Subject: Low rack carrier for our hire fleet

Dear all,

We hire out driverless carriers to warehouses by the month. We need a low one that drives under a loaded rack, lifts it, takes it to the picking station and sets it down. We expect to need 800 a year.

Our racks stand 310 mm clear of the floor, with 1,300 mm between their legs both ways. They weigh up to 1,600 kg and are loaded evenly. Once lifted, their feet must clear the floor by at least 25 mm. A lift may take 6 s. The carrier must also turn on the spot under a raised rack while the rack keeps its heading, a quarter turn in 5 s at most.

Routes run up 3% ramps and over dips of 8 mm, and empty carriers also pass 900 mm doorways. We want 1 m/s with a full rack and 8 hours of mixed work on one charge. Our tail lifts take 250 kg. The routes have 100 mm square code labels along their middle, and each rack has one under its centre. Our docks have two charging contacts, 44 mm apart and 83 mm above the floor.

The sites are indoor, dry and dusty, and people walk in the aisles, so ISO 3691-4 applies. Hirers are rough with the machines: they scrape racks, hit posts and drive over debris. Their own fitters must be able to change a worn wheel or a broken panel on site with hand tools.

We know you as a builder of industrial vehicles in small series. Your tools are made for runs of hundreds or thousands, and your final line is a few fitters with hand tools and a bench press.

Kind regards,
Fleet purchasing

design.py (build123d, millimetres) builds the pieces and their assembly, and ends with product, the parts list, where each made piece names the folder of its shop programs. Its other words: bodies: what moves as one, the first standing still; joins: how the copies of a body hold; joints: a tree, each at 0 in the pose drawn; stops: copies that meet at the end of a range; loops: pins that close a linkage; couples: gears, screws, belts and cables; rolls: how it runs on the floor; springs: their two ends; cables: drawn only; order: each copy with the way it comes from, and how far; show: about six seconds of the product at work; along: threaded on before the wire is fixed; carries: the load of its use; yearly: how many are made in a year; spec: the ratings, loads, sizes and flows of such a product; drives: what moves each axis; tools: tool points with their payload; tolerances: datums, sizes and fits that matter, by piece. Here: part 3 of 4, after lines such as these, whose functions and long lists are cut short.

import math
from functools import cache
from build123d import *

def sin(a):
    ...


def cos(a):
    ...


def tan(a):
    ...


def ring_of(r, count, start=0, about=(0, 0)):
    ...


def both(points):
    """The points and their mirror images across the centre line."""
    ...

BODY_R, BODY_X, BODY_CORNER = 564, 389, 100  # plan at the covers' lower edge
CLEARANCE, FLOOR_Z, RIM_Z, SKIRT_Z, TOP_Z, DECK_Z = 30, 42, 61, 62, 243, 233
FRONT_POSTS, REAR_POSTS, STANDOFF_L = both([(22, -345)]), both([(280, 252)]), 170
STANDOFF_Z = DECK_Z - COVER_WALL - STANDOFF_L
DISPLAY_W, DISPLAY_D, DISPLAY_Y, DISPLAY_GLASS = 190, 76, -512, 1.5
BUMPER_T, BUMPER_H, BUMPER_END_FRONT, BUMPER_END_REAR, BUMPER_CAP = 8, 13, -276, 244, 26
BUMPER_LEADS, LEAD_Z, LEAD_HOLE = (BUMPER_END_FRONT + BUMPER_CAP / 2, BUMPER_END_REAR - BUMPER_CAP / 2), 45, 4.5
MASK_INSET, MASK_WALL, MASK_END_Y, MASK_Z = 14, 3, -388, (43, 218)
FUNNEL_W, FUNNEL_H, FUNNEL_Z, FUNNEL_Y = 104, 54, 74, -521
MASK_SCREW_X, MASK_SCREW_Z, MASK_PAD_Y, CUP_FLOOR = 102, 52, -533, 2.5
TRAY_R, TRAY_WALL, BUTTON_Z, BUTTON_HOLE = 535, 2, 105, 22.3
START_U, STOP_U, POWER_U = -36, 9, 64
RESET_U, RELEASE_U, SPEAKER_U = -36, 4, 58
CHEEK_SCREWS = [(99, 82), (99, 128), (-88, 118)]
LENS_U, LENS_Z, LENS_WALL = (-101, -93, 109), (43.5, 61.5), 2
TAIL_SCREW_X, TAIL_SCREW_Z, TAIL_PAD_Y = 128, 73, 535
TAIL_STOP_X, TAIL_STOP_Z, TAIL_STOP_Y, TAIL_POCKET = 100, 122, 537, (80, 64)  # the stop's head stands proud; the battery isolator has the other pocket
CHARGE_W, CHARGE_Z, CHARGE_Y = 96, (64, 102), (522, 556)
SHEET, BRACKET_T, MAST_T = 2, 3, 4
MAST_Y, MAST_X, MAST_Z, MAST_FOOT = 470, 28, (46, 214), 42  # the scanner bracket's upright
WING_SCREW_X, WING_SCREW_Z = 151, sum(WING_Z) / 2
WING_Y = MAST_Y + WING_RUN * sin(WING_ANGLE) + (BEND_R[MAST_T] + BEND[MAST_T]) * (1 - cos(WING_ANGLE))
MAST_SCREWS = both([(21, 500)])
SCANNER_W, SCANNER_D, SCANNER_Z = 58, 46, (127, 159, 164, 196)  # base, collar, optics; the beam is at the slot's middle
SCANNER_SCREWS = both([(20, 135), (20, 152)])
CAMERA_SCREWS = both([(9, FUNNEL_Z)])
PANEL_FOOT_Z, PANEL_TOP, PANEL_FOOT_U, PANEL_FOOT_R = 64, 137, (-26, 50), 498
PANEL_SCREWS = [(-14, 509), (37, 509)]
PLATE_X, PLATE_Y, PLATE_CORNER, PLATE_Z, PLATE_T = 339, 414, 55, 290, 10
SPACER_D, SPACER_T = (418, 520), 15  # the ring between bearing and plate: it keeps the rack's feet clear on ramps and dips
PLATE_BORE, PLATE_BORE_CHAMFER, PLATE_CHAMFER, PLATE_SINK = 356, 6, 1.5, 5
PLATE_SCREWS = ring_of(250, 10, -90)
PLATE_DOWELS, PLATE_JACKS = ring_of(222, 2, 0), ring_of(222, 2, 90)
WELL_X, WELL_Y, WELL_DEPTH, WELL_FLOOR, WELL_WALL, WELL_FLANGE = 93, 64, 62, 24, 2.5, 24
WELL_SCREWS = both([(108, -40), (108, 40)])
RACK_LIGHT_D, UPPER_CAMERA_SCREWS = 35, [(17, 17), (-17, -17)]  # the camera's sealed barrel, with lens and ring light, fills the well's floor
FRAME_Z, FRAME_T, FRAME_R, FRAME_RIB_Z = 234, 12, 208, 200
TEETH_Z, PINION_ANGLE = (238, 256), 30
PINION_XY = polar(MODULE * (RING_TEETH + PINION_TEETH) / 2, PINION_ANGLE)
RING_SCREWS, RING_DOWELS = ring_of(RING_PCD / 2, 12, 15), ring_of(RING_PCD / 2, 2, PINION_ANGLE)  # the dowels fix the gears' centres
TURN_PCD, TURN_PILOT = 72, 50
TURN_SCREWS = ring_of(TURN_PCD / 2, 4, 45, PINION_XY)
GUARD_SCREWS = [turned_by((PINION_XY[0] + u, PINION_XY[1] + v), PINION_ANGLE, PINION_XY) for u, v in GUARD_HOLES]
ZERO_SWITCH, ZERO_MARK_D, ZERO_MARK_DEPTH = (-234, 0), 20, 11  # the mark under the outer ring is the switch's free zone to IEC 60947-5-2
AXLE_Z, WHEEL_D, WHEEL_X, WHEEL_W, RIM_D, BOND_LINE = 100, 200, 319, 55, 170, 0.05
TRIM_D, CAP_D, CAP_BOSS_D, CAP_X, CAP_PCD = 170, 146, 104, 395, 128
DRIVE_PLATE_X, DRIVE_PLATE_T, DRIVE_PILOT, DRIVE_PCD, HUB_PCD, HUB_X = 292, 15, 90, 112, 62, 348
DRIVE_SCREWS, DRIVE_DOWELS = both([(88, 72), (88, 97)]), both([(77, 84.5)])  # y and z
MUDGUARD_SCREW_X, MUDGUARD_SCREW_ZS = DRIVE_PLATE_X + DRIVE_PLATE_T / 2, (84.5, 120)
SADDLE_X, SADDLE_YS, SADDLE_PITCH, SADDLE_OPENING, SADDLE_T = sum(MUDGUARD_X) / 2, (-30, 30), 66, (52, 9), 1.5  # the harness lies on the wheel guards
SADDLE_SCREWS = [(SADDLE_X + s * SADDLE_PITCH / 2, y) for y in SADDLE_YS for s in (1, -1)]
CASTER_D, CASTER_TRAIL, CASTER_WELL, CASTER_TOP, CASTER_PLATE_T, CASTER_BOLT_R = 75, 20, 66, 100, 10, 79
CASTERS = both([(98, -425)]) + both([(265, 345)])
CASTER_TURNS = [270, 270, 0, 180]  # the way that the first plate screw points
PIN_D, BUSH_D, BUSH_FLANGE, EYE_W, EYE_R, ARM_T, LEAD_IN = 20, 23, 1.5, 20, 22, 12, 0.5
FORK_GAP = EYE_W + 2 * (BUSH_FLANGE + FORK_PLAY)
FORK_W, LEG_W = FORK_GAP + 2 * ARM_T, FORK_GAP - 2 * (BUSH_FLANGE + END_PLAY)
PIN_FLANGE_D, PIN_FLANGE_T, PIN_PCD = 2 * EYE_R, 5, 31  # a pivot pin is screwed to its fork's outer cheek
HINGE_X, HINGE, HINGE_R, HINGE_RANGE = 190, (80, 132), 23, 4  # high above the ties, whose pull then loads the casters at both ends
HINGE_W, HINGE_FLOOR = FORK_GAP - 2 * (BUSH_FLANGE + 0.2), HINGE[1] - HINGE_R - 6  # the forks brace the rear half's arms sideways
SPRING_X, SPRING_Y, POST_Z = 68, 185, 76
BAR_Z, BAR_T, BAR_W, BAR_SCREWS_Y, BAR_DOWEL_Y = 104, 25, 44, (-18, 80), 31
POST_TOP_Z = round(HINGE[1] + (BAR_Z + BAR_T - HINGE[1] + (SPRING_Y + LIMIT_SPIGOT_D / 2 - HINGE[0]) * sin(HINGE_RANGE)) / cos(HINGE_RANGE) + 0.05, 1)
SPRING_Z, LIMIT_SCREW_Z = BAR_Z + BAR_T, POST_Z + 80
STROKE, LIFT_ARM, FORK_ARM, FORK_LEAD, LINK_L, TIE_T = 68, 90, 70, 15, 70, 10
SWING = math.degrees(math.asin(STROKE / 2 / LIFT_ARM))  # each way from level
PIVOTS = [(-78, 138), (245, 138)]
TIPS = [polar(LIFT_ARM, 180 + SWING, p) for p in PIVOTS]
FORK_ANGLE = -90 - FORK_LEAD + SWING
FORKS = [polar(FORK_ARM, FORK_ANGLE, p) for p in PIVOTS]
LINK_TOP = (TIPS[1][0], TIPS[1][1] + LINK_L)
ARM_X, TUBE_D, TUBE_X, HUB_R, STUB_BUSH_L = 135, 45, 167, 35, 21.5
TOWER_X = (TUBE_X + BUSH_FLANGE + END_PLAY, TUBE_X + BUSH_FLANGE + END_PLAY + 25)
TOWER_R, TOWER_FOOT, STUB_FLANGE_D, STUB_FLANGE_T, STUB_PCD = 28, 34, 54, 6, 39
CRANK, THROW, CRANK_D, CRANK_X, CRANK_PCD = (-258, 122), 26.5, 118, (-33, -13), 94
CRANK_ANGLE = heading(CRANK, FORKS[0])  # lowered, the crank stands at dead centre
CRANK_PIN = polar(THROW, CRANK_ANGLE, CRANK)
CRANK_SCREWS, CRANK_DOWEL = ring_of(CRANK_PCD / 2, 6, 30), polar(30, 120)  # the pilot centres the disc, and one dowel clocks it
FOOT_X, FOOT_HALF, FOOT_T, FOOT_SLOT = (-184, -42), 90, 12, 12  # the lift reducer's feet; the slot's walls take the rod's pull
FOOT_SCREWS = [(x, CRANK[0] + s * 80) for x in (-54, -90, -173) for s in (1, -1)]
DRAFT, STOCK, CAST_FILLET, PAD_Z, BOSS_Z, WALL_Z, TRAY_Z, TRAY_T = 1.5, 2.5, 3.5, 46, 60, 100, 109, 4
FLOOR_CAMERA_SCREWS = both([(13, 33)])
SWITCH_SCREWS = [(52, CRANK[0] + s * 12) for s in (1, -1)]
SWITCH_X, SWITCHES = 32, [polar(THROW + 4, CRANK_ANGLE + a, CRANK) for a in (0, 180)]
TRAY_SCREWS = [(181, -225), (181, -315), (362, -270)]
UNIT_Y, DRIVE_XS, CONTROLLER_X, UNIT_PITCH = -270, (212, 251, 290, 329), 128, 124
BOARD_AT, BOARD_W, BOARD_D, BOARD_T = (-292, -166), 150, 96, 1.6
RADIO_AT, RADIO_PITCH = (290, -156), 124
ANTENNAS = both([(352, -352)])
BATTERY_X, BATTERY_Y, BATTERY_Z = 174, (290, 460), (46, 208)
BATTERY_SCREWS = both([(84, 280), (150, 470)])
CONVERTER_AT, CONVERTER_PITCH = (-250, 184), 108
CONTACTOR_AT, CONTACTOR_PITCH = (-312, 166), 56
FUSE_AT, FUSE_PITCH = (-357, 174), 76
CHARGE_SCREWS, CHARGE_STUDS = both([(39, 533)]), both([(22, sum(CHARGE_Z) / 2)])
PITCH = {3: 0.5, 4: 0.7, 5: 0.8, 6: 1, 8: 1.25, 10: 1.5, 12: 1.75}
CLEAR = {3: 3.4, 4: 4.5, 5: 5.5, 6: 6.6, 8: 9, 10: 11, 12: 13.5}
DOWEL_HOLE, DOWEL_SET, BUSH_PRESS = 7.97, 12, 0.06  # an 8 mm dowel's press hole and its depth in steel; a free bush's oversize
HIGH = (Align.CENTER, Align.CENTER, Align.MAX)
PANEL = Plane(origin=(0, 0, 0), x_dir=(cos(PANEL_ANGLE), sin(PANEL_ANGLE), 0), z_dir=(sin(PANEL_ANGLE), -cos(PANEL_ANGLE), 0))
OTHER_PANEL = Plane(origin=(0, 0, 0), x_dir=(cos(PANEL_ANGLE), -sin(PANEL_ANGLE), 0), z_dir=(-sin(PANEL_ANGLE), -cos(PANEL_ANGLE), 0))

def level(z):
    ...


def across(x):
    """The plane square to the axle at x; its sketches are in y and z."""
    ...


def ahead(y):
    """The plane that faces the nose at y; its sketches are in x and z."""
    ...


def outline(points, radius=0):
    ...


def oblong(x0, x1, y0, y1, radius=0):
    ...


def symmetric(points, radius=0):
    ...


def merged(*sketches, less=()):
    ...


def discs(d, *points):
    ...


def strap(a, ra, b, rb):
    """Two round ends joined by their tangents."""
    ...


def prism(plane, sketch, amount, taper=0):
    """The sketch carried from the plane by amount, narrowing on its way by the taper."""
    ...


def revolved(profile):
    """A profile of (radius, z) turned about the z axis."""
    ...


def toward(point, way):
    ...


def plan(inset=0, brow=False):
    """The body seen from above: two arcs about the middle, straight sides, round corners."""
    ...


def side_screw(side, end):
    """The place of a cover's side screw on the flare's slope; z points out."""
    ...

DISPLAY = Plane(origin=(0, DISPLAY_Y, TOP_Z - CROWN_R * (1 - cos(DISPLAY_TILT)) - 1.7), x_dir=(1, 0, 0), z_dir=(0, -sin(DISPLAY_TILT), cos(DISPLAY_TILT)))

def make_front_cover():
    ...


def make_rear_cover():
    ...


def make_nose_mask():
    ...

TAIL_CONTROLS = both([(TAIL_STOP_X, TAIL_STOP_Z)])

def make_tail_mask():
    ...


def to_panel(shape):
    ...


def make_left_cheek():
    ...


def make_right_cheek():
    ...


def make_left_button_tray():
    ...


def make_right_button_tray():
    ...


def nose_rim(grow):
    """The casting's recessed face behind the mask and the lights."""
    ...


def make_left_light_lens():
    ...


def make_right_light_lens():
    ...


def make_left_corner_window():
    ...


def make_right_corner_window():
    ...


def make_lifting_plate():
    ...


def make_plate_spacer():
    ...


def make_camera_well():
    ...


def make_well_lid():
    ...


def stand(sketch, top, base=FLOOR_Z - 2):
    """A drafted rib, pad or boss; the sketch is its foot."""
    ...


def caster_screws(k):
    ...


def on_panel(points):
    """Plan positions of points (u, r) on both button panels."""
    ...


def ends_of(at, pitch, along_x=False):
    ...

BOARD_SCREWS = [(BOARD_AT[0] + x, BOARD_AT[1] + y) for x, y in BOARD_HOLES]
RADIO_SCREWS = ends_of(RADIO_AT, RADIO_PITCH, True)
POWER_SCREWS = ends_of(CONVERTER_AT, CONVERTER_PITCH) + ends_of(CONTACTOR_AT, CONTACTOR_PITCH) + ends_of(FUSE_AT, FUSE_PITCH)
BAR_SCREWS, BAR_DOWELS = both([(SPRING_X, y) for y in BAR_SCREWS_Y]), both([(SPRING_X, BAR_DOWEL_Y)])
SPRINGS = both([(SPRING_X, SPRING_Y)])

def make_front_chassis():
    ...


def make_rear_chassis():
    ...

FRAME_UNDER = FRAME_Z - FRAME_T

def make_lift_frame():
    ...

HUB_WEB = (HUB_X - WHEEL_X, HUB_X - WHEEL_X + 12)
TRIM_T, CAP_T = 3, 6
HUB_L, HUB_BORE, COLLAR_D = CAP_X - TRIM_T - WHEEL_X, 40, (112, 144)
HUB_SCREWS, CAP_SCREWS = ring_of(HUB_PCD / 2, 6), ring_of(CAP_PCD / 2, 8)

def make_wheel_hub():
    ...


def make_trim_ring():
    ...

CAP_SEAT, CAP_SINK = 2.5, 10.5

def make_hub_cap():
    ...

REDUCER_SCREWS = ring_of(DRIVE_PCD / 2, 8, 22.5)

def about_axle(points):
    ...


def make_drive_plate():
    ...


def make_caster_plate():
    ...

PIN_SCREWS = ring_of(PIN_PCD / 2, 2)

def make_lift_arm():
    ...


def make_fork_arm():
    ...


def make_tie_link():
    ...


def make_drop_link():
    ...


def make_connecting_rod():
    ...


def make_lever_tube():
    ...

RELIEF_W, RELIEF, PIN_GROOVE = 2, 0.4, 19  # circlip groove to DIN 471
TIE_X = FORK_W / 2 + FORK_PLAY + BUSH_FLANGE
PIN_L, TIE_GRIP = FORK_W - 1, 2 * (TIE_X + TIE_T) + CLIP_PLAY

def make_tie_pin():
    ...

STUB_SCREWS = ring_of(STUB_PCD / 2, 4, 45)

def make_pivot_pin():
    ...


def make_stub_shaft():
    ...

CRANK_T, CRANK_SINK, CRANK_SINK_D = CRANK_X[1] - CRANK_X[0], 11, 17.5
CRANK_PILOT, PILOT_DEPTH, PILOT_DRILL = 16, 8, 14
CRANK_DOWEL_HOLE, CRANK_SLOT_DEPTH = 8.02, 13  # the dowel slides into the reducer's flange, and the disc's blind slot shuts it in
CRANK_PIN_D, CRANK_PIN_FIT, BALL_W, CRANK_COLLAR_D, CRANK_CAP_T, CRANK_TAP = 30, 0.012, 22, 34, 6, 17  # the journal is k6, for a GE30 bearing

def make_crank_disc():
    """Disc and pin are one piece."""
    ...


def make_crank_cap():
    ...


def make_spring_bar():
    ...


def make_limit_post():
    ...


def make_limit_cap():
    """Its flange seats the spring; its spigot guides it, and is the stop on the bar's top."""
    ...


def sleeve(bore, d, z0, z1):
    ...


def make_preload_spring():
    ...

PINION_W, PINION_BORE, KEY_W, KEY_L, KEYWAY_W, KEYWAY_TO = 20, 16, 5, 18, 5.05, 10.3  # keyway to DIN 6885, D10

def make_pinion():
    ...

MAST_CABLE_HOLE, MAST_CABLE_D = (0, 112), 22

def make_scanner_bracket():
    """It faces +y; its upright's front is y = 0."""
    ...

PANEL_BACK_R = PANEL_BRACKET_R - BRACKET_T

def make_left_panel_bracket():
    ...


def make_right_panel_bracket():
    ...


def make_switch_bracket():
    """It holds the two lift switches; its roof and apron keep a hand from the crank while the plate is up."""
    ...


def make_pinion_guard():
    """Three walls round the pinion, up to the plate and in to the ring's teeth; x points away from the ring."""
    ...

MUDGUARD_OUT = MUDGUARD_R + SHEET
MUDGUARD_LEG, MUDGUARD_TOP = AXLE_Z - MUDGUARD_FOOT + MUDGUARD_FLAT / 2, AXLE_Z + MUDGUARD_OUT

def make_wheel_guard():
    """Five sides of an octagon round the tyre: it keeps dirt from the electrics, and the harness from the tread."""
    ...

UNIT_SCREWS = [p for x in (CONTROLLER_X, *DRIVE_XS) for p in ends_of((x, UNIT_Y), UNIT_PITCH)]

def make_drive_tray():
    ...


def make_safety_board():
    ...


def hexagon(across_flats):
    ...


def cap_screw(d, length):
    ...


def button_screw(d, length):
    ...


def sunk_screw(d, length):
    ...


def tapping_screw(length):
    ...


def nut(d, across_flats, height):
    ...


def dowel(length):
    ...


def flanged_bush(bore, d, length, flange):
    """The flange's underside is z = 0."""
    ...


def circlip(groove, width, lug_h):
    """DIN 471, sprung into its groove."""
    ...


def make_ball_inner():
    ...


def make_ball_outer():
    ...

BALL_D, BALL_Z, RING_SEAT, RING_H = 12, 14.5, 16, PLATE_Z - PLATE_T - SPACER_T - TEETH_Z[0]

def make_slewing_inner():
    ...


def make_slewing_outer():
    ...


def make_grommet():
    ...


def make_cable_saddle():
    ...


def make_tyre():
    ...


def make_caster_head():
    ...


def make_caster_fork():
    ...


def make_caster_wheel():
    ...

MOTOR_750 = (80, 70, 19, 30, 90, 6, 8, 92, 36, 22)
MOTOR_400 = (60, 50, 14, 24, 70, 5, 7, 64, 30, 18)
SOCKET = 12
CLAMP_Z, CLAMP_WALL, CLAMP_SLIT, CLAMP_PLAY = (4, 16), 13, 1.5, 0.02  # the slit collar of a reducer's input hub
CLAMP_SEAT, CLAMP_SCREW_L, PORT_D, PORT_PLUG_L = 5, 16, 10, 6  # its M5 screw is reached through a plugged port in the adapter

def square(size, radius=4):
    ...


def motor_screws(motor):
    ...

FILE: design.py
def motor_section(motor):
    a, b = motor[0] / 2, (motor[4] / 2 - motor[5] + 0.5) / cos(45) - motor[0] / 2
    return symmetric([(b, -a), (a, -b), (a, b), (b, a)])


@cache
def motor_stator(motor):
    """The flange's face is z = 0, and the shaft points along +z."""
    frame, pilot, shaft, _, _, bolt, flange, stator, _, _ = motor
    with BuildPart() as case:
        add([prism(level(0), square(frame), -flange), prism(level(0), motor_section(motor), -stator), prism(level(0), discs(pilot - 0.04), 3)])
        add([prism(level(-flange - 2), discs(0.56 * frame), -stator), prism(level(4), discs(shaft + 1.06), -stator)], mode=Mode.SUBTRACT)
        add(prism(level(0), discs(CLEAR[bolt], *motor_screws(motor)), -flange), mode=Mode.SUBTRACT)
    return case.part


@cache
def motor_rotor(motor):
    frame, _, shaft, reach, _, _, flange, stator, brake, _ = motor
    drum, tail = 0.28 * frame - 0.5, -stator - brake - 8
    return revolved([(0, tail), (5, tail), (5, 0.1 - stator), (drum, 0.1 - stator), (drum, -flange - 2.1), (shaft / 2 + 0.5, -flange - 2.1), (shaft / 2 + 0.5, 4), (shaft / 2, 4), (shaft / 2, reach - 0.5), (shaft / 2 - 0.5, reach), (0, reach)])


def motor_end(motor, z, length, bore_depth):
    with BuildPart() as end:
        add(prism(level(z), motor_section(motor), -length))
        add(prism(level(z - length / 2 + 8), oblong(-10, 10, 0, motor[0] / 2 + SOCKET, 2), -16))  # keyed socket
        add(prism(level(z), discs(10.06), -bore_depth), mode=Mode.SUBTRACT)
    return end.part


@cache
def motor_brake(motor):
    return motor_end(motor, -motor[7], motor[8], motor[8])


@cache
def motor_encoder(motor):
    return motor_end(motor, -motor[7] - motor[8], motor[9], 9)


def clamp_axis(motor, y):
    """The plane at y that is square to a clamp screw; z points out of the port."""
    return Plane(origin=(motor[2] / 2 + 4.5, y, sum(CLAMP_Z) / 2), z_dir=(0, 1, 0))


def reducer_housing(motor, outside, drum, holes=(), feet=()):
    """The motor's face is z = 0; outside is the profile beyond the square adapter."""
    frame, pilot, shaft, reach, _, bolt, *_ = motor
    end = outside[-1][1]
    with BuildPart() as housing:
        add([prism(level(0), square(frame), outside[0][1]), revolved([(0, outside[0][1]), *outside, (0, end)]), *feet])
        add(revolved([(0, 0), (pilot / 2, 0), (pilot / 2, 3.5), (17.03, 3.5), (17.03, reach + 5), (drum / 2 + 0.03, reach + 5), (drum / 2 + 0.03, end), (0, end)]), mode=Mode.SUBTRACT)
        add([prism(level(0), discs(shaft + 2 * CLAMP_WALL + 4), CLAMP_Z[1] + CLAMP_SLIT), prism(clamp_axis(motor, 0), discs(PORT_D), frame)], mode=Mode.SUBTRACT)
        add([prism(level(0), discs(bolt, *motor_screws(motor)), 14), *holes], mode=Mode.SUBTRACT)
    return housing.part


@cache
def reducer_sun(motor):
    """The input: a clamp hub for the motor's shaft, and the first sun gear."""
    (shaft, reach), (z0, z1), seat = motor[2:4], CLAMP_Z, clamp_axis(motor, CLAMP_SEAT)
    r, collar = (shaft + CLAMP_PLAY) / 2, shaft / 2 + CLAMP_WALL
    with BuildPart() as sun:
        add(revolved([(r + LEAD_IN, z0), (collar, z0), (collar, z1), (17, z1), (17, reach + 4), (8, reach + 4), (8, reach + 24), (0, reach + 24), (0, reach + 1), (r, reach + 1), (r, z0 + LEAD_IN)]))
        add([prism(level(0), oblong(0, shaft + CLAMP_WALL, -CLAMP_SLIT / 2, CLAMP_SLIT / 2), z1), prism(level(z1), oblong(0, collar, -collar, collar), CLAMP_SLIT)], mode=Mode.SUBTRACT)
        add([prism(seat, discs(PORT_D), collar), prism(seat, discs(CLEAR[5]), -CLAMP_SEAT), prism(seat, discs(5), -CLAMP_SEAT - collar)], mode=Mode.SUBTRACT)
    return sun.part


def make_port_plug():
    """The adapter's face is z = 0."""
    r = (PORT_D + 0.08) / 2
    return revolved([(0, -PORT_PLUG_L), (r - LEAD_IN, -PORT_PLUG_L), (r, 1 - PORT_PLUG_L), (r, 0), (r + 1.5, 0), (r + 1.5, 1.5), (0, 1.5)])


def reducer_output(motor, drum, outside, holes):
    start = motor[3] + 5.1
    with BuildPart() as carrier:
        add(revolved([(0, start + 20), (8.03, start + 20), (8.03, start), (drum / 2, start), *outside, (0, outside[-1][1])]))
        add(holes, mode=Mode.SUBTRACT)
    return carrier.part


DRIVE_MOTOR_X = DRIVE_PLATE_X - 47
HUB_FACE = HUB_X - DRIVE_MOTOR_X


def make_drive_reducer():
    outside = [(50, 17), (50, 35), (65, 35), (65, 47), (DRIVE_PILOT / 2 - 0.02, 47), (DRIVE_PILOT / 2 - 0.02, 94), (DRIVE_PILOT / 2 - 1, 95)]
    return reducer_housing(MOTOR_750, outside, 78, [prism(level(47), discs(8, *REDUCER_SCREWS), -12)])


def make_drive_output():
    outside = [(39, 95.1), (43, 95.1), (43, HUB_FACE), (HUB_BORE / 2 - 0.02, HUB_FACE), (HUB_BORE / 2 - 0.02, HUB_FACE + 3), (HUB_BORE / 2 - 1, HUB_FACE + 4)]
    return reducer_output(MOTOR_750, 78, outside, prism(level(HUB_FACE), discs(8, *HUB_SCREWS), -16))


LIFT_REDUCER_L, LIFT_INPUT, LIFT_OUTPUT = 179, (56, 106), (75, 173)  # radius and end of the two input stages, and of the output stage
LIFT_MOTOR_X, LIFT_BEARINGS_Z = CRANK_X[0] - LIFT_REDUCER_L, 130


def make_lift_reducer():
    sole, (small, step), (large, end) = BOSS_Z - CRANK[1], LIFT_INPUT, LIFT_OUTPUT
    feet = [prism(level(FOOT_X[0] - LIFT_MOTOR_X), outline([(s * 25, sole), (s * FOOT_HALF, sole), (s * FOOT_HALF, sole + FOOT_T), (s * 58, sole + FOOT_T), (s * 50, -15)]), FOOT_X[1] - FOOT_X[0]) for s in (1, -1)]
    screws = [(y - CRANK[0], x - LIFT_MOTOR_X) for x, y in FOOT_SCREWS]
    holes = [prism(ahead(sole), discs(CLEAR[10], *screws), -FOOT_T), prism(ahead(sole + FOOT_T), discs(18, *screws), -2 * large), prism(level(LIFT_BEARINGS_Z), discs(CRANK_D + 0.06), end - LIFT_BEARINGS_Z)]
    return reducer_housing(MOTOR_750, [(small, 18), (small, step), (large, step), (large, end)], 92, holes, feet)


def make_lift_output():
    end = LIFT_REDUCER_L
    outside = [(46, LIFT_BEARINGS_Z + 0.1), (CRANK_D / 2, LIFT_BEARINGS_Z + 0.1), (CRANK_D / 2, end), (CRANK_PILOT / 2 - 0.02, end), (CRANK_PILOT / 2 - 0.02, end + 7), (CRANK_PILOT / 2 - 1, end + 8)]
    return reducer_output(MOTOR_750, 92, outside, [prism(level(end), discs(10, *CRANK_SCREWS), -24), prism(level(end), discs(CRANK_DOWEL_HOLE, CRANK_DOWEL), -DOWEL_SET)])


TURN_REDUCER_L = 58
TURN_MOTOR_Z = FRAME_UNDER - TURN_REDUCER_L
PINION_Z = TEETH_Z[0] - 1


def make_turn_reducer():
    end = TURN_REDUCER_L
    outside = [(32, 18), (32, end - 10), (43, end - 10), (43, end), (TURN_PILOT / 2 - 0.02, end), (TURN_PILOT / 2 - 0.02, end + 9), (TURN_PILOT / 2 - 1, end + 10)]
    return reducer_housing(MOTOR_400, outside, 42, [prism(level(end), discs(6, *ring_of(TURN_PCD / 2, 4, 45)), -10)])


def key_solid(length=KEY_L):
    return prism(across(PINION_BORE / 2 - 3), oblong(-KEY_W / 2, KEY_W / 2, 1, 1 + length), KEY_W)


def make_turn_output():
    seat, r = PINION_Z - TURN_MOTOR_Z, PINION_BORE / 2 - 0.01
    outside = [(21, TURN_REDUCER_L + 10), (11, TURN_REDUCER_L + 10), (11, seat), (r, seat), (r, seat + PINION_W - 1), (r - 0.5, seat + PINION_W - 0.5)]
    return reducer_output(MOTOR_400, 42, outside, [Pos(0, 0, seat) * key_solid(PINION_W), prism(level(seat + PINION_W), discs(5), -13)])


# ================================================================ bought: electrics
def block(w, d, z0, z1, at=(0, 0), radius=2):
    return prism(level(z0), oblong(at[0] - w / 2, at[0] + w / 2, at[1] - d / 2, at[1] + d / 2, radius), z1 - z0)


def cased(w, d, h, pitch, sockets, grooves=()):
    """A unit on two ears for M4 screws, with its keyed sockets on top: (x, y, width, length)."""
    with BuildPart() as unit:
        add([block(w, d, 0, h, radius=3), block(min(w, 24), pitch + 11, 0, 4), *[block(a, b, h, h + PLUG_H, (x, y), 1) for x, y, a, b in sockets]])
        add([prism(level(0), discs(CLEAR[4], *ends_of((0, 0), pitch)), 4), *grooves], mode=Mode.SUBTRACT)
    return unit.part


DRIVE_H, CONTROLLER_H, RADIO_H, CONVERTER_H, CONTACTOR_H, FUSE_H, PLUG_H = 56, 56, 30, 36, 58, 24, 8
DRIVE_SOCKETS = [(3, -36, 20, 24), (3, -6, 14, 22), (3, 18, 12, 16), (3, 42, 12, 16)]  # supply, motor, encoder, CAN
PORT_XS, PORT_YS = (-26, 0, 26), (-44, -22, 0, 22, 44)


def make_servo_drive():
    fins = [block(8, 3, 6, DRIVE_H + 1, (-18, y), 0) for y in range(-42, 43, 12)]
    return cased(35, 112, DRIVE_H, UNIT_PITCH, DRIVE_SOCKETS, fins)


def make_controller():
    fins = [block(6, 3, 6, CONTROLLER_H + 1, (s * 43, y), 0) for y in range(-42, 43, 12) for s in (1, -1)]
    return cased(86, 112, CONTROLLER_H, UNIT_PITCH, [(x, y, 16, 14) for x in PORT_XS for y in PORT_YS], fins)


def make_radio():
    return cased(62, 112, RADIO_H, RADIO_PITCH, [(0, 40, 16, 14), (0, 16, 16, 14), (-14, -42, 9, 9), (14, -42, 9, 9)])


def make_converter():
    fins = [block(6, 3, 6, CONVERTER_H + 1, (s * 30, y), 0) for y in range(-36, 37, 12) for s in (1, -1)]
    return cased(60, 96, CONVERTER_H, CONVERTER_PITCH, [(0, 34, 24, 12), (0, -34, 24, 12)], fins)


def make_contactor():
    return cased(46, 44, CONTACTOR_H, CONTACTOR_PITCH, [(-12, 8, 14, 14), (12, 8, 14, 14), (0, -13, 14, 8)])


def make_fuse_holder():
    return cased(26, 64, FUSE_H, FUSE_PITCH, [(0, 22, 14, 14), (0, -22, 14, 14)])


BATTERY_PLUGS = [(-BATTERY_X + 22, BATTERY_Y[0] + 20), (-BATTERY_X + 62, BATTERY_Y[0] + 20)]  # load and data
BATTERY_STEP, CHARGE_PLUG = 160, (BATTERY_Y[1] - 25, 150)

def make_battery():
    y0, y1 = BATTERY_Y
    middle = (y0 + y1) / 2
    with BuildPart() as battery:
        add(prism(level(BATTERY_Z[0]), oblong(-BATTERY_X, BATTERY_X, y0, y1, 6), BATTERY_Z[1] - BATTERY_Z[0]))
        add([block(24, 30, BATTERY_Z[0], BATTERY_Z[0] + 3, (x, y + math.copysign(7, middle - y))) for x, y in BATTERY_SCREWS])
        add(prism(ahead(middle + 8), merged(oblong(-60, 60, BATTERY_Z[1] - 10, BATTERY_Z[1] + 14, 7), less=[oblong(-50, 50, BATTERY_Z[1] - 20, BATTERY_Z[1] + 9, 3)]), 16))  # handle
        add(prism(level(BATTERY_STEP), oblong(-BATTERY_X - 1, -BATTERY_X + 84, y0 - 1, y0 + 40), 60), mode=Mode.SUBTRACT)
        add([block(28, 20, BATTERY_STEP, BATTERY_STEP + PLUG_H, p) for p in BATTERY_PLUGS])
        add(prism(across(-BATTERY_X), discs(24, CHARGE_PLUG), -PLUG_H))
        add(prism(level(BATTERY_Z[0]), discs(CLEAR[6], *BATTERY_SCREWS), 3), mode=Mode.SUBTRACT)
    return battery.part


def make_charging_block():
    with BuildPart() as holder:
        add([prism(level(CHARGE_Z[0]), oblong(-CHARGE_W / 2, CHARGE_W / 2, *CHARGE_Y, 2), 6), prism(level(CHARGE_Z[0]), oblong(-32, 32, *CHARGE_Y, 2), CHARGE_Z[1] - CHARGE_Z[0])])
        add(prism(level(CHARGE_Z[0]), oblong(-CHARGE_W / 2, CHARGE_W / 2, CHARGE_Y[1] - 12, CHARGE_Y[1], 2), CHARGE_Z[1] - CHARGE_Z[0]))
        add([prism(level(CHARGE_Z[0]), discs(CLEAR[5], *CHARGE_SCREWS), 6), prism(ahead(CHARGE_Y[1]), discs(8, *CHARGE_STUDS), 40)], mode=Mode.SUBTRACT)
    return holder.part


def charging_pad(height):
    """A copper pad and its terminal stud."""
    with BuildPart() as pad:
        add([block(36, height, 0, 2), prism(level(0), discs(8), CHARGE_Y[0] - CHARGE_Y[1] - 10)])
    return pad.part


def make_scanner_base():
    """Its back is y = 0, and it looks along +y."""
    with BuildPart() as base:
        add(block(SCANNER_W, SCANNER_D, SCANNER_Z[0], SCANNER_Z[1], (0, SCANNER_D / 2), 4))
        add(prism(ahead(0), discs(4, *SCANNER_SCREWS), -8), mode=Mode.SUBTRACT)
    return base.part


def make_scanner_collar():
    return block(SCANNER_W, SCANNER_D, SCANNER_Z[1], SCANNER_Z[2], (0, SCANNER_D / 2), 4)


def make_scanner_optics():
    return prism(level(SCANNER_Z[2]), oblong(-SCANNER_W / 2, SCANNER_W / 2, 0, SCANNER_D, 6), SCANNER_Z[3] - SCANNER_Z[2], 3)


def camera(w, depth, barrel_d, barrel_l, screws, thread_z):
    with BuildPart() as body:
        add([block(w, w, 0, depth, radius=3), prism(level(depth), discs(barrel_d), barrel_l)])
        add(prism(level(thread_z), discs(3, *screws), -7 if thread_z else 7), mode=Mode.SUBTRACT)
    return body.part


def make_nose_camera():
    return camera(30, 38, 15, 12, [(x, 0) for x, _ in CAMERA_SCREWS], 0)


def make_rack_camera():
    return camera(42, 30, RACK_LIGHT_D, 5, UPPER_CAMERA_SCREWS, 30)


def make_floor_camera():
    with BuildPart() as body:
        add([block(44, 48, 0, 46, radius=4), block(40, 30, 0, 3, (0, 25), 4), prism(level(0), discs(33), -8), prism(level(46), discs(14), 8)])
        add(prism(level(0), discs(CLEAR[4], *FLOOR_CAMERA_SCREWS), 3), mode=Mode.SUBTRACT)
    return body.part


PROXIMITY_L = 45


def make_proximity_switch():
    """M12 x 1; it senses along +z from z = 0."""
    return revolved([(0, -PROXIMITY_L), (5, -PROXIMITY_L), (5, 5 - PROXIMITY_L), (6, 5 - PROXIMITY_L), (6, -0.5), (5.5, 0), (0, 0)])


def make_antenna():
    return revolved([(0, -10), (3, -10), (3, 0), (9, 0), (9, 22), (5, 30), (4, 136), (0, 138)])


def make_standoff():
    with BuildPart() as post:
        extrude(hexagon(13), STANDOFF_L)
        Cylinder(3, 11, align=HIGH)
        add(prism(level(STANDOFF_L), discs(6), -12), mode=Mode.SUBTRACT)
    return post.part


def make_display():
    with BuildPart() as panel:
        add([block(DISPLAY_W, DISPLAY_D, 0, DISPLAY_GLASS), block(DISPLAY_W - 16, DISPLAY_D - 16, -7, 0)])
    return panel.part


def make_stop_body():
    """22 mm panel mounting, 2 NC; the panel's front is z = 0."""
    return revolved([(0, -13), (11, -13), (11, 0), (14, 0), (14, 4), (13, 5), (0, 5)])


def make_stop_head():
    with BuildPart() as head:
        add(revolved([(0, 5), (9, 5), (9, 9), (16, 9), (16, 19), (0, 19)]))
        fillet(head.edges().group_by(Axis.Z)[-1], 5)
    return head.part


def make_stop_contacts():
    with BuildPart() as contacts:
        add([block(29.5, 29.5, -19, -13), block(9.7, 38, -47, -19, (-5, 0), 0), block(9.7, 38, -47, -19, (5, 0), 0)])
    return contacts.part


def make_stop_legend():
    with BuildPart() as legend:
        add(block(46, 48, 0, 1, radius=4))
        Hole(BUTTON_HOLE / 2)
    return legend.part


def make_push_button():
    return revolved([(0, -30), (10, -30), (10, -16), (11, -16), (11, 0), (12.5, 0), (12.5, 2), (11, 4), (8.7, 4), (8.7, 3), (8.3, 3), (8.3, 5), (0, 5.5)])


def make_power_switch_body():
    with BuildPart() as body:
        add([block(34, 36, 0, 7, radius=4), prism(level(0), discs(22), -13)])
        add(prism(level(7), discs(4, *ring_of(17, 4, 45)), -1.5), mode=Mode.SUBTRACT)
    return body.part


def make_power_switch_knob():
    with BuildPart() as knob:
        add([prism(level(7), discs(22), 6, 5), prism(level(7), strap((-7, -9), 3.5, (7, 9), 4.5), 18, 3)])
    return knob.part


def make_power_switch_contacts():
    return block(32, 34, -50, -13, radius=5)


ISOLATOR_L, ISOLATOR_STUDS = 52, [(0, 11), (0, -11)]


def make_isolator_body():
    """22 mm panel mounting; its collar has the eye for a padlock."""
    with BuildPart() as body:
        add([prism(level(0), discs(42), 5, 5), prism(level(0), discs(22), -13), prism(level(0), oblong(-32, -18, -6, 6, 4), 3)])
        add(prism(level(0), discs(6.5, (-26, 0)), 3), mode=Mode.SUBTRACT)
    return body.part


def make_isolator_handle():
    with BuildPart() as handle:
        add([prism(level(5), discs(28), 4, 5), prism(level(5), strap((0, -15), 4, (0, 15), 5), 14, 3)])
    return handle.part


def make_isolator_contacts():
    with BuildPart() as contacts:
        add([block(40, 44, 12 - ISOLATOR_L, -13, radius=6), prism(level(-ISOLATOR_L), discs(16, *ISOLATOR_STUDS), 12)])  # two studs in their boots
    return contacts.part


def make_speaker():
    return revolved([(17, 0), (20, 0), (20, -2.5), (11, -9), (11, -16), (0, -16), (0, -4), (5, -4)])


def make_light_tape():
    """It lies on the casting, in the frame of a button panel; u = 0 is its middle."""
    with BuildPart() as tape:
        add(to_panel(nose_rim(2)))
        add(prism(level(520), oblong(-88, 88, LENS_Z[0] + 4, LENS_Z[1] - 4), 30), mode=Mode.INTERSECT)
        add(to_panel(nose_rim(0.08)), mode=Mode.SUBTRACT)
    return tape.part


def bumper(end, start):
    grow = (SKIRT_Z - CLEARANCE) * tan(DRAFT)
    with BuildPart() as edge:
        extrude(level(CLEARANCE) * plan(-1 - BUMPER_T), BUMPER_H)
        fillet(edge.edges().filter_by(Axis.Z, reverse=True), 4.5)
        add(stand(plan(-grow - 0.08), RIM_Z, CLEARANCE), mode=Mode.SUBTRACT)
        split(bisect_by=ahead(start), keep=Keep.TOP if end < 0 else Keep.BOTTOM)
    return edge.part


def make_front_bumper():
    return bumper(-1, BUMPER_END_FRONT)


def make_rear_bumper():
    return bumper(1, BUMPER_END_REAR)


def make_bumper_cap():
    """z points out of the chassis, x along it."""
    return prism(level(0), oblong(-BUMPER_CAP / 2, BUMPER_CAP / 2, -9, 9, 3), BUMPER_T + 2, 14)


# ================================================================ where the pieces stand
def along_x(x, point=(0, 0), angle=0):
    return across(x).location * Pos(*point) * Rot(0, 0, angle)


def upright(z, points):
    return [Pos(*p, z) for p in points]


def on(places, z=0, points=((0, 0),), turn=Location()):
    """The points, at height z, in each of the places."""
    return [place * Pos(*p, z) * turn for place in places for p in points]


def faces_of(x, half, point):
    """Both faces of an eye on a pin along x; z points out of each."""
    return [toward((x + s * half, *point), (s, 0, 0)) for s in (1, -1)]


FLIP, HALF_TURN = Rot(180, 0, 0), Rot(0, 0, 180)
SIDES = [Location(), HALF_TURN]
AXLES = [side * along_x(0, (0, AXLE_Z)) for side in SIDES]
MUDGUARD_SCREWS = [side * toward((MUDGUARD_SCREW_X, e * MUDGUARD_OUT, z), (0, e, 0)) for side in SIDES for e in (-1, 1) for z in MUDGUARD_SCREW_ZS]
WHEEL_MOTORS, LIFT_MOTOR, TURN_MOTOR = on(AXLES, DRIVE_MOTOR_X), along_x(LIFT_MOTOR_X, CRANK), Pos(*PINION_XY, TURN_MOTOR_Z) * Rot(0, 0, -90)
MOTORS_750 = [*WHEEL_MOTORS, LIFT_MOTOR]
GEARMOTORS = [*[(place, MOTOR_750) for place in MOTORS_750], (TURN_MOTOR, MOTOR_400)]
CRANK_PLACE, PINION_PLACE = along_x(CRANK_X[0], CRANK, CRANK_ANGLE), Pos(*PINION_XY, PINION_Z) * Rot(0, 0, PINION_ANGLE)
EYES = [(s * x, w, p, a) for x, w, p, a in ((HINGE_X, HINGE_W, HINGE, 0), (ARM_X, LEG_W, TIPS[0], SWING), (ARM_X, EYE_W, TIPS[1], SWING), (ARM_X, EYE_W, LINK_TOP, 0)) for s in (1, -1)]
PIVOT_PINS = [along_x(x + math.copysign(FORK_W / 2, x), p, a) * (FLIP if x > 0 else Location()) for x, _, p, a in EYES]  # all go in from outside
TIE_PINS = [toward((TIE_GRIP / 2, *p), (-1, 0, 0)) for p in FORKS]
BUSHES = [f for x, w, p, _ in [*EYES, (0, EYE_W, FORKS[0], 0)] for f in faces_of(x, w / 2, p)] + [toward((s * TIE_X, *p), (-s, 0, 0)) for s in (1, -1) for p in FORKS]
STUBS = [f * FLIP for p in PIVOTS for f in faces_of(0, TOWER_X[1], p)]
TWIN = (-FORK_W / 2, FORK_GAP / 2)
MASTS = [turn * Pos(0, MAST_Y, 0) for turn in (HALF_TURN, Location())]
BEHIND_MASTS = [mast * Plane.XZ.location for mast in MASTS]
LEFT, RIGHT = PANEL.location, OTHER_PANEL.location
CHEEK_SCREW_PLACES = on([LEFT], PANEL_BACK_R, CHEEK_SCREWS, FLIP) + on([RIGHT], PANEL_BACK_R, [(-u, z) for u, z in CHEEK_SCREWS], FLIP)
TAIL_STOP, ISOLATOR = [Plane(origin=(x, TAIL_STOP_Y, z), x_dir=(-1, 0, 0), z_dir=(0, 1, 0)).location for x, z in TAIL_CONTROLS]
STOPS = [LEFT * Pos(STOP_U, BUTTON_Z, TRAY_R), TAIL_STOP]
BUTTONS = [LEFT * Pos(START_U, BUTTON_Z, TRAY_R), *on([RIGHT], TRAY_R, [(-RESET_U, BUTTON_Z), (-RELEASE_U, BUTTON_Z)])]
POWER_SWITCH, SPEAKER = LEFT * Pos(POWER_U, BUTTON_Z, TRAY_R), RIGHT * Pos(-SPEAKER_U, BUTTON_Z, PANEL_BACK_R)
PANEL_NUTS = on([STOPS[0], *BUTTONS, POWER_SWITCH], -TRAY_WALL - BRACKET_T, turn=FLIP) + on([TAIL_STOP, ISOLATOR], -MASK_WALL, turn=FLIP)
SWITCH_FACE_X, ZERO_FACE_Z, WELL_BOTTOM = BALL_W / 2 + CRANK_CAP_T + 2.5, TEETH_Z[0] - 1.5, FRAME_Z - WELL_DEPTH - WELL_WALL
CAP_Z = CLEARANCE + 9
BUMPER_CAPS = [Plane(origin=(s * (BODY_X + 0.08 + (SKIRT_Z - CAP_Z) * tan(DRAFT)), y, CAP_Z), x_dir=(0, 1, 0), z_dir=(s * cos(DRAFT), 0, sin(DRAFT))).location for y in BUMPER_LEADS for s in (1, -1)]
CHARGING_PADS = on([ahead(CHARGE_Y[1]).location], 0, CHARGE_STUDS, FLIP)
TRAY_TOP, BOARD_Z = TRAY_Z + TRAY_T, BOSS_Z + 4

if __name__ == "__main__":
    pivot_pin, tie_pin, stub_shaft, stub_screw = make_pivot_pin(), make_tie_pin(), make_stub_shaft(), sunk_screw(5, 16)
    lift_arm, fork_arm, lever_tube, tie_link, drop_link = make_lift_arm(), make_fork_arm(), make_lever_tube(), make_tie_link(), make_drop_link()
    drive_plate, drive_reducer, drive_output, servo_drive = make_drive_plate(), make_drive_reducer(), make_drive_output(), make_servo_drive()
    wheel_hub, tyre, trim_ring, hub_cap = make_wheel_hub(), make_tyre(), make_trim_ring(), make_hub_cap()
    caster_plate, caster_head, caster_fork, caster_wheel = make_caster_plate(), make_caster_head(), make_caster_fork(), make_caster_wheel()
    wheel_guard, limit_post, limit_cap, preload_spring = make_wheel_guard(), make_limit_post(), make_limit_cap(), make_preload_spring()
    scanner_bracket, proximity_switch, push_button = make_scanner_bracket(), make_proximity_switch(), make_push_button()
    assembly = Compound(children=[
        Location() * make_front_chassis(),  # Front chassis-1
        Location() * make_rear_chassis(),  # Rear chassis-1
        *[place * pivot_pin for place in PIVOT_PINS],  # Pivot pin
        *[place * stub_screw for place in on(PIVOT_PINS, -PIN_FLANGE_T, PIN_SCREWS, FLIP)],  # Pin screw
        *[place * tie_pin for place in TIE_PINS],  # Tie pin
        *[place * circlip(PIN_GROOVE, 2.6, 4) for place in on(TIE_PINS, TIE_GRIP)],  # Pin circlip
        *[place * flanged_bush(PIN_D, BUSH_D, 11.5, 30) for place in BUSHES],  # Pin bush
        *[place * limit_post for place in upright(POST_Z, SPRINGS)],  # Limit post
        *[place * preload_spring for place in upright(SPRING_Z, SPRINGS)],  # Preload spring
        Pos(0, 0, BAR_Z) * make_spring_bar(),  # Spring bar-1
        *[place * dowel(30) for place in upright(BAR_Z - 17, BAR_DOWELS)],  # Bar dowel
        *[place * cap_screw(12, 50) for place in upright(BAR_Z + BAR_T, BAR_SCREWS)],  # Bar screw
        *[place * limit_cap for place in upright(POST_TOP_Z, SPRINGS)],  # Limit cap
        *[place * cap_screw(12, 100) for place in upright(LIMIT_SCREW_Z, SPRINGS)],  # Limit screw
        *[Pos(*p, CASTER_TOP) * Rot(0, 0, turn) * caster_plate for p, turn in zip(CASTERS, CASTER_TURNS)],  # Caster plate
        *[place * cap_screw(10, 30) for k in range(4) for place in upright(CASTER_TOP + CASTER_PLATE_T, caster_screws(k))],  # Caster screw
        *[place * caster_head for place in upright(0, CASTERS)],  # Caster head
        *[place * caster_fork for place in upright(0, CASTERS)],  # Caster fork
        *[along_x(x, (y + CASTER_TRAIL, CASTER_D / 2)) * caster_wheel for x, y in CASTERS],  # Caster wheel
        *[place * sleeve(21, 37, 0, 3) for place in upright(CASTER_TOP + CASTER_PLATE_T, CASTERS)],  # Caster washer
        *[place * nut(20, 30, 18) for place in upright(CASTER_TOP + CASTER_PLATE_T + 3, CASTERS)],  # Caster nut
        *[place * drive_plate for place in on(AXLES, DRIVE_PLATE_X)],  # Drive plate
        *[place * cap_screw(10, 35) for place in on(AXLES, DRIVE_PLATE_X + DRIVE_PLATE_T, about_axle(DRIVE_SCREWS))],  # Drive plate screw
        *[place * dowel(30) for place in on(AXLES, DRIVE_PLATE_X - 17, about_axle(DRIVE_DOWELS))],  # Drive dowel
        *[place * drive_reducer for place in WHEEL_MOTORS],  # Wheel reducer
        *[place * drive_output for place in WHEEL_MOTORS],  # Wheel reducer output
        *[place * reducer_sun(MOTOR_750) for place in WHEEL_MOTORS],  # Wheel reducer sun
        *[place * cap_screw(8, 25) for place in on(AXLES, DRIVE_PLATE_X + DRIVE_PLATE_T, REDUCER_SCREWS)],  # Reducer screw
        *[place * motor_stator(MOTOR_750) for place in MOTORS_750],  # Motor stator
        *[place * motor_rotor(MOTOR_750) for place in MOTORS_750],  # Motor rotor
        *[place * motor_brake(MOTOR_750) for place in MOTORS_750],  # Motor brake
        *[place * motor_encoder(MOTOR_750) for place in MOTORS_750],  # Motor encoder
        *[place * cap_screw(6, 20) for place in on(MOTORS_750, -MOTOR_750[6], motor_screws(MOTOR_750), FLIP)],  # Motor screw
        *[place * wheel_hub for place in on(AXLES, WHEEL_X)],  # Wheel hub
        *[place * tyre for place in on(AXLES, WHEEL_X)],  # Tyre
        *[place * cap_screw(8, 25) for place in on(AXLES, WHEEL_X + HUB_WEB[1], HUB_SCREWS)],  # Hub screw
        *[place * trim_ring for place in on(AXLES, CAP_X - TRIM_T)],  # Trim ring
        *[place * hub_cap for place in on(AXLES, CAP_X)],  # Hub cap
        *[place * button_screw(5, 16) for place in on(AXLES, CAP_X + CAP_T - CAP_SEAT, CAP_SCREWS)],  # Cap screw
        *[side * wheel_guard for side in SIDES],  # Wheel guard
        *[place * cap_screw(5, 10) for place in MUDGUARD_SCREWS],  # Wheel guard screw
        *[place * make_cable_saddle() for place in on(SIDES, MUDGUARD_TOP, [(SADDLE_X, y) for y in SADDLE_YS])],  # Cable saddle
        *[place * cap_screw(4, 8) for place in on(SIDES, MUDGUARD_TOP + SADDLE_T, SADDLE_SCREWS)],  # Saddle screw
        *[place * nut(4, 7, 3.2) for place in on(SIDES, MUDGUARD_TOP - SHEET, SADDLE_SCREWS, FLIP)],  # Saddle nut
        LIFT_MOTOR * make_lift_reducer(),  # Lift reducer-1
        LIFT_MOTOR * Rot(0, 0, CRANK_ANGLE) * make_lift_output(),  # Lift reducer output-1
        LIFT_MOTOR * reducer_sun(MOTOR_750),  # Lift reducer sun-1
        *[place * cap_screw(10, 30) for place in upright(BOSS_Z + FOOT_T, FOOT_SCREWS)],  # Foot screw
        *[place * dowel(24) for place in on([CRANK_PLACE], -DOWEL_SET, [CRANK_DOWEL])],  # Crank dowel
        CRANK_PLACE * make_crank_disc(),  # Crank disc-1
        *[place * cap_screw(10, 30) for place in on([CRANK_PLACE], CRANK_T - CRANK_SINK, CRANK_SCREWS)],  # Crank screw
        along_x(BALL_W / 2, CRANK_PIN) * make_crank_cap(),  # Crank cap-1
        along_x(BALL_W / 2 + CRANK_CAP_T, CRANK_PIN) * sunk_screw(8, 20),  # Crank cap screw-1
        along_x(0, CRANK_PIN) * make_ball_inner(),  # Rod bearing ball-1
        along_x(0, CRANK_PIN) * make_ball_outer(),  # Rod bearing ring-1
        along_x(-EYE_W / 2, CRANK_PIN, CRANK_ANGLE) * make_connecting_rod(),  # Connecting rod-1
        *[along_x(0, p) * lever_tube for p in PIVOTS],  # Lever tube
        *[along_x(s * ARM_X + x, p, 180 + SWING) * lift_arm for p in PIVOTS for s in (1, -1) for x in TWIN],  # Lift arm
        *[along_x(x, p, FORK_ANGLE) * fork_arm for p in PIVOTS for x in TWIN],  # Fork arm
        *[place * flanged_bush(PIN_D, BUSH_D, STUB_BUSH_L, 30) for p in PIVOTS for place in faces_of(0, TUBE_X, p)],  # Lever bush
        *[place * stub_shaft for place in STUBS],  # Stub shaft
        *[place * stub_screw for place in on(STUBS, -STUB_FLANGE_T, STUB_SCREWS, FLIP)],  # Stub screw
        *[along_x(x, FORKS[0]) * tie_link for x in (TIE_X, -TIE_X - TIE_T)],  # Tie link
        *[along_x(s * ARM_X - EYE_W / 2, TIPS[1], 90) * drop_link for s in (1, -1)],  # Drop link
        Location() * make_switch_bracket(),  # Switch bracket-1
        *[place * cap_screw(5, 10) for place in upright(PAD_Z + BRACKET_T, SWITCH_SCREWS)],  # Switch bracket screw
        *[place * proximity_switch for place in [*on([along_x(0)], SWITCH_FACE_X, SWITCHES, FLIP), Pos(*ZERO_SWITCH, ZERO_FACE_Z)]],  # Proximity switch
        *[place * nut(12, 18, 6) for place in [*(along_x(x, p) for p in SWITCHES for x in (SWITCH_X - 6, SWITCH_X + BRACKET_T)), Pos(*ZERO_SWITCH, FRAME_UNDER - 6)]],  # Switch nut
        Location() * make_lift_frame(),  # Lift frame-1
        Pos(0, 0, FRAME_Z) * make_slewing_inner(),  # Slewing inner ring-1
        Pos(0, 0, TEETH_Z[0]) * make_slewing_outer(),  # Slewing outer ring-1
        *[place * cap_screw(8, 35) for place in upright(FRAME_Z + RING_SEAT, RING_SCREWS)],  # Ring screw
        *[place * dowel(20) for place in upright(FRAME_Z - DOWEL_SET, RING_DOWELS)],  # Ring dowel
        Pos(0, 0, PLATE_Z - PLATE_T - SPACER_T) * make_plate_spacer(),  # Plate spacer-1
        Pos(0, 0, PLATE_Z - PLATE_T) * make_lifting_plate(),  # Lifting plate-1
        *[place * button_screw(8, 30) for place in upright(PLATE_Z - PLATE_SINK, PLATE_SCREWS)],  # Plate screw
        *[place * dowel(35) for place in upright(PLATE_Z - PLATE_T - SPACER_T - DOWEL_SET, PLATE_DOWELS)],  # Plate dowel
        TURN_MOTOR * make_turn_reducer(),  # Turn reducer-1
        TURN_MOTOR * Rot(0, 0, PINION_ANGLE + 90) * make_turn_output(),  # Turn reducer output-1
        TURN_MOTOR * reducer_sun(MOTOR_400),  # Turn reducer sun-1
        *[place * cap_screw(6, 16) for place in upright(FRAME_Z - 6, TURN_SCREWS)],  # Turn reducer screw
        TURN_MOTOR * motor_stator(MOTOR_400),  # Turn stator-1
        TURN_MOTOR * motor_rotor(MOTOR_400),  # Turn rotor-1
        TURN_MOTOR * motor_brake(MOTOR_400),  # Turn brake-1
        TURN_MOTOR * motor_encoder(MOTOR_400),  # Turn encoder-1
        *[place * cap_screw(5, 16) for place in on([TURN_MOTOR], -MOTOR_400[6], motor_screws(MOTOR_400), FLIP)],  # Turn motor screw
        *[place * clamp_axis(motor, CLAMP_SEAT).location * cap_screw(5, CLAMP_SCREW_L) for place, motor in GEARMOTORS],  # Clamp screw
        *[place * clamp_axis(motor, motor[0] / 2).location * make_port_plug() for place, motor in GEARMOTORS],  # Port plug
        PINION_PLACE * make_pinion(),  # Pinion-1
        PINION_PLACE * key_solid(),  # Pinion key-1
        PINION_PLACE * Pos(0, 0, PINION_W) * sleeve(5.3, 20, 0, 1.2),  # Pinion washer-1
        PINION_PLACE * Pos(0, 0, PINION_W + 1.2) * button_screw(5, 12),  # Pinion screw-1
        Pos(*PINION_XY, FRAME_Z) * Rot(0, 0, PINION_ANGLE) * make_pinion_guard(),  # Pinion guard-1
        *[place * cap_screw(4, 8) for place in upright(FRAME_Z + SHEET, GUARD_SCREWS)],  # Guard screw
        Pos(0, 0, FRAME_Z) * make_camera_well(),  # Camera well-1
        Pos(0, 0, FRAME_Z) * make_well_lid(),  # Well lid-1
        *[place * button_screw(4, 12) for place in upright(FRAME_Z + SHEET, WELL_SCREWS)],  # Well screw
        Pos(0, 0, WELL_BOTTOM - 30) * make_rack_camera(),  # Rack camera-1
        *[place * cap_screw(3, 8) for place in upright(FRAME_Z - WELL_DEPTH, UPPER_CAMERA_SCREWS)],  # Rack camera screw
        Pos(0, 0, PAD_Z) * make_floor_camera(),  # Floor camera-1
        *[place * cap_screw(4, 10) for place in upright(PAD_Z + 3, FLOOR_CAMERA_SCREWS)],  # Floor camera screw
        Pos(0, 0, TRAY_Z) * make_drive_tray(),  # Drive tray-1
        *[place * cap_screw(5, 12) for place in upright(TRAY_TOP, TRAY_SCREWS)],  # Tray screw
        Pos(CONTROLLER_X, UNIT_Y, TRAY_TOP) * make_controller(),  # Controller-1
        *[Pos(x, UNIT_Y, TRAY_TOP) * servo_drive for x in DRIVE_XS],  # Servo drive
        *[place * cap_screw(4, 8) for place in upright(TRAY_TOP + 4, UNIT_SCREWS)],  # Unit screw
        Pos(*BOARD_AT, BOARD_Z) * make_safety_board(),  # Safety board-1
        *[place * cap_screw(3, 8) for place in upright(BOARD_Z + BOARD_T, BOARD_SCREWS)],  # Board screw
        Pos(*RADIO_AT, BOSS_Z) * Rot(0, 0, 90) * make_radio(),  # Radio-1
        *[place * make_antenna() for place in upright(BOSS_Z, ANTENNAS)],  # Antenna
        Pos(*CONVERTER_AT, BOSS_Z) * make_converter(),  # Converter-1
        Pos(*CONTACTOR_AT, BOSS_Z) * make_contactor(),  # Contactor-1
        Pos(*FUSE_AT, BOSS_Z) * make_fuse_holder(),  # Main fuse-1
        *[place * cap_screw(4, 12) for place in upright(BOSS_Z + 4, RADIO_SCREWS + POWER_SCREWS)],  # Ear screw
        Location() * make_battery(),  # Battery-1
        *[place * cap_screw(6, 12) for place in upright(PAD_Z + 3, BATTERY_SCREWS)],  # Battery screw
        Location() * make_charging_block(),  # Charging block-1
        CHARGING_PADS[0] * charging_pad(22),  # Plus pad-1
        CHARGING_PADS[1] * charging_pad(26),  # Minus pad-1
        *[place * nut(8, 13, 6.8) for place in on(CHARGING_PADS, CHARGE_Y[0] - CHARGE_Y[1], turn=FLIP)],  # Pad nut
        *[place * cap_screw(5, 16) for place in upright(CHARGE_Z[0] + 6, CHARGE_SCREWS)],  # Charging block screw
        *[place * scanner_bracket for place in MASTS],  # Scanner bracket
        *[place * cap_screw(5, 12) for place in on(MASTS, PAD_Z + MAST_T, [(x, y - MAST_Y) for x, y in MAST_SCREWS])],  # Mast screw
        *[place * make_scanner_base() for place in MASTS],  # Scanner base
        *[place * make_scanner_collar() for place in MASTS],  # Scanner collar
        *[place * make_scanner_optics() for place in MASTS],  # Scanner optics

        *[place * cap_screw(4, 10) for place in on(BEHIND_MASTS, MAST_T, SCANNER_SCREWS)],  # Scanner screw
        BEHIND_MASTS[0] * Pos(0, FUNNEL_Z) * FLIP * make_nose_camera(),  # Nose camera-1
        *[place * cap_screw(3, 10) for place in on(BEHIND_MASTS[:1], MAST_T, CAMERA_SCREWS)],  # Nose camera screw
        BEHIND_MASTS[0] * Pos(*MAST_CABLE_HOLE) * make_grommet(),  # Grommet-1
        Location() * make_nose_mask(),  # Nose mask-1
        Location() * make_tail_mask(),  # Tail mask-1
        *[place * tapping_screw(13) for place in on(BEHIND_MASTS, MAST_Y - WING_Y + MAST_T, both([(WING_SCREW_X, WING_SCREW_Z)]))],  # Wing screw
        *[toward((s * x, y + end * CUP_FLOOR, z), (0, end, 0)) * button_screw(4, 12) for x, y, z, end in ((MASK_SCREW_X, MASK_PAD_Y, MASK_SCREW_Z, -1), (TAIL_SCREW_X, TAIL_PAD_Y, TAIL_SCREW_Z, 1)) for s in (1, -1)],  # Mask screw
        LEFT * make_left_corner_window(),  # Left corner window-1
        RIGHT * make_right_corner_window(),  # Right corner window-1
        LEFT * make_left_cheek(),  # Left cheek-1
        RIGHT * make_right_cheek(),  # Right cheek-1
        LEFT * make_left_button_tray(),  # Left button tray-1
        RIGHT * make_right_button_tray(),  # Right button tray-1
        LEFT * make_left_panel_bracket(),  # Left panel bracket-1
        RIGHT * make_right_panel_bracket(),  # Right panel bracket-1
        *[place * tapping_screw(13) for place in CHEEK_SCREW_PLACES],  # Cheek screw
        *[place * cap_screw(5, 12) for place in upright(PANEL_FOOT_Z + BRACKET_T, on_panel(PANEL_SCREWS))],  # Panel screw
        *[place * make_stop_legend() for place in STOPS],  # Stop legend
        *[place * make_stop_body() for place in on(STOPS, 1)],  # Stop body
        *[place * make_stop_head() for place in on(STOPS, 1)],  # Stop head
        *[place * make_stop_contacts() for place in on(STOPS, 1)],  # Stop contacts
        *[place * push_button for place in BUTTONS],  # Push button
        POWER_SWITCH * make_power_switch_body(),  # Power switch body-1
        POWER_SWITCH * make_power_switch_knob(),  # Power switch knob-1
        POWER_SWITCH * make_power_switch_contacts(),  # Power switch contacts-1
        ISOLATOR * make_isolator_body(),  # Isolator body-1
        ISOLATOR * make_isolator_handle(),  # Isolator handle-1
        ISOLATOR * make_isolator_contacts(),  # Isolator contacts-1
        *[place * nut(22, 25, 4) for place in PANEL_NUTS],  # Panel nut
        SPEAKER * make_speaker(),  # Speaker-1
        *[place * make_light_tape() for place in (LEFT, RIGHT)],  # Light tape
        LEFT * make_left_light_lens(),  # Left light lens-1
        RIGHT * make_right_light_lens(),  # Right light lens-1
        Location() * make_front_bumper(),  # Front bumper-1
        Location() * make_rear_bumper(),  # Rear bumper-1
        *[place * make_bumper_cap() for place in BUMPER_CAPS],  # Bumper cap
        *[place * make_standoff() for place in upright(STANDOFF_Z, FRONT_POSTS + REAR_POSTS)],  # Cover post
        Location() * make_front_cover(),  # Front cover-1
        Location() * make_rear_cover(),  # Rear cover-1
        DISPLAY.location * make_display(),  # Display-1
        *[place * sleeve(6.4, 18, 0, 1.6) for place in upright(DECK_Z, FRONT_POSTS + REAR_POSTS)],  # Deck washer
        *[place * button_screw(6, 16) for place in upright(DECK_Z + 1.6, FRONT_POSTS + REAR_POSTS)],  # Deck screw
        *[side_screw(s, end).location * button_screw(5, 12) for end in (-1, 1) for s in (1, -1)],  # Cover screw
    ])


# ================================================================ the product
def copies(name, *numbers):
    """Copies by their numbers; a pair (first, last) stands for a run of them."""
    return [f"{name}-{k}" for n in numbers for k in (range(n[0], n[1] + 1) if isinstance(n, tuple) else [n])]


def one(*names):
    return [f"{name}-1" for name in names]


def nth(k, *names):
    return [f"{name}-{k}" for name in names]


def share(name, k, count):
    """The k-th set of count copies."""
    return copies(name, (count * (k - 1) + 1, count * k))


def made(material, finish, *names):
    return {name: {"folder": name.lower().replace(" ", "_"), "material": material, "finish": finish} for name in names}


def standard(size, *names, **more):
    return {name: {"bought": size, **more} for name in names}


def unit(name, finish, material, grams, threads=()):
    return {"bought": name, "finish": finish, "material": material, "grams": grams, **({"threads": list(threads)} if threads else {})}


def thread(d, z0, z1, points=((0, 0),), male=False, pitch=None):
    return [{"male": male, "d": d, "pitch": pitch or PITCH[d], "from": [*p, z0], "to": [*p, z1]} for p in points]


def motor_taps(motor):
    return thread(motor[5], 0, 14, motor_screws(motor))


def clamp_tap(motor):
    start, end = [list(clamp_axis(motor, y).origin) for y in (-CLAMP_SLIT / 2, CLAMP_SEAT - CLAMP_SCREW_L - 3)]
    return [{"male": False, "d": 5, "pitch": PITCH[5], "from": start, "to": end}]


LIGHT_GREY, DARK_GREY, BLACK, STEEL = "#a9b1bb plastic", "#4a4b4d plastic", "#1c1c1e plastic", "steel"
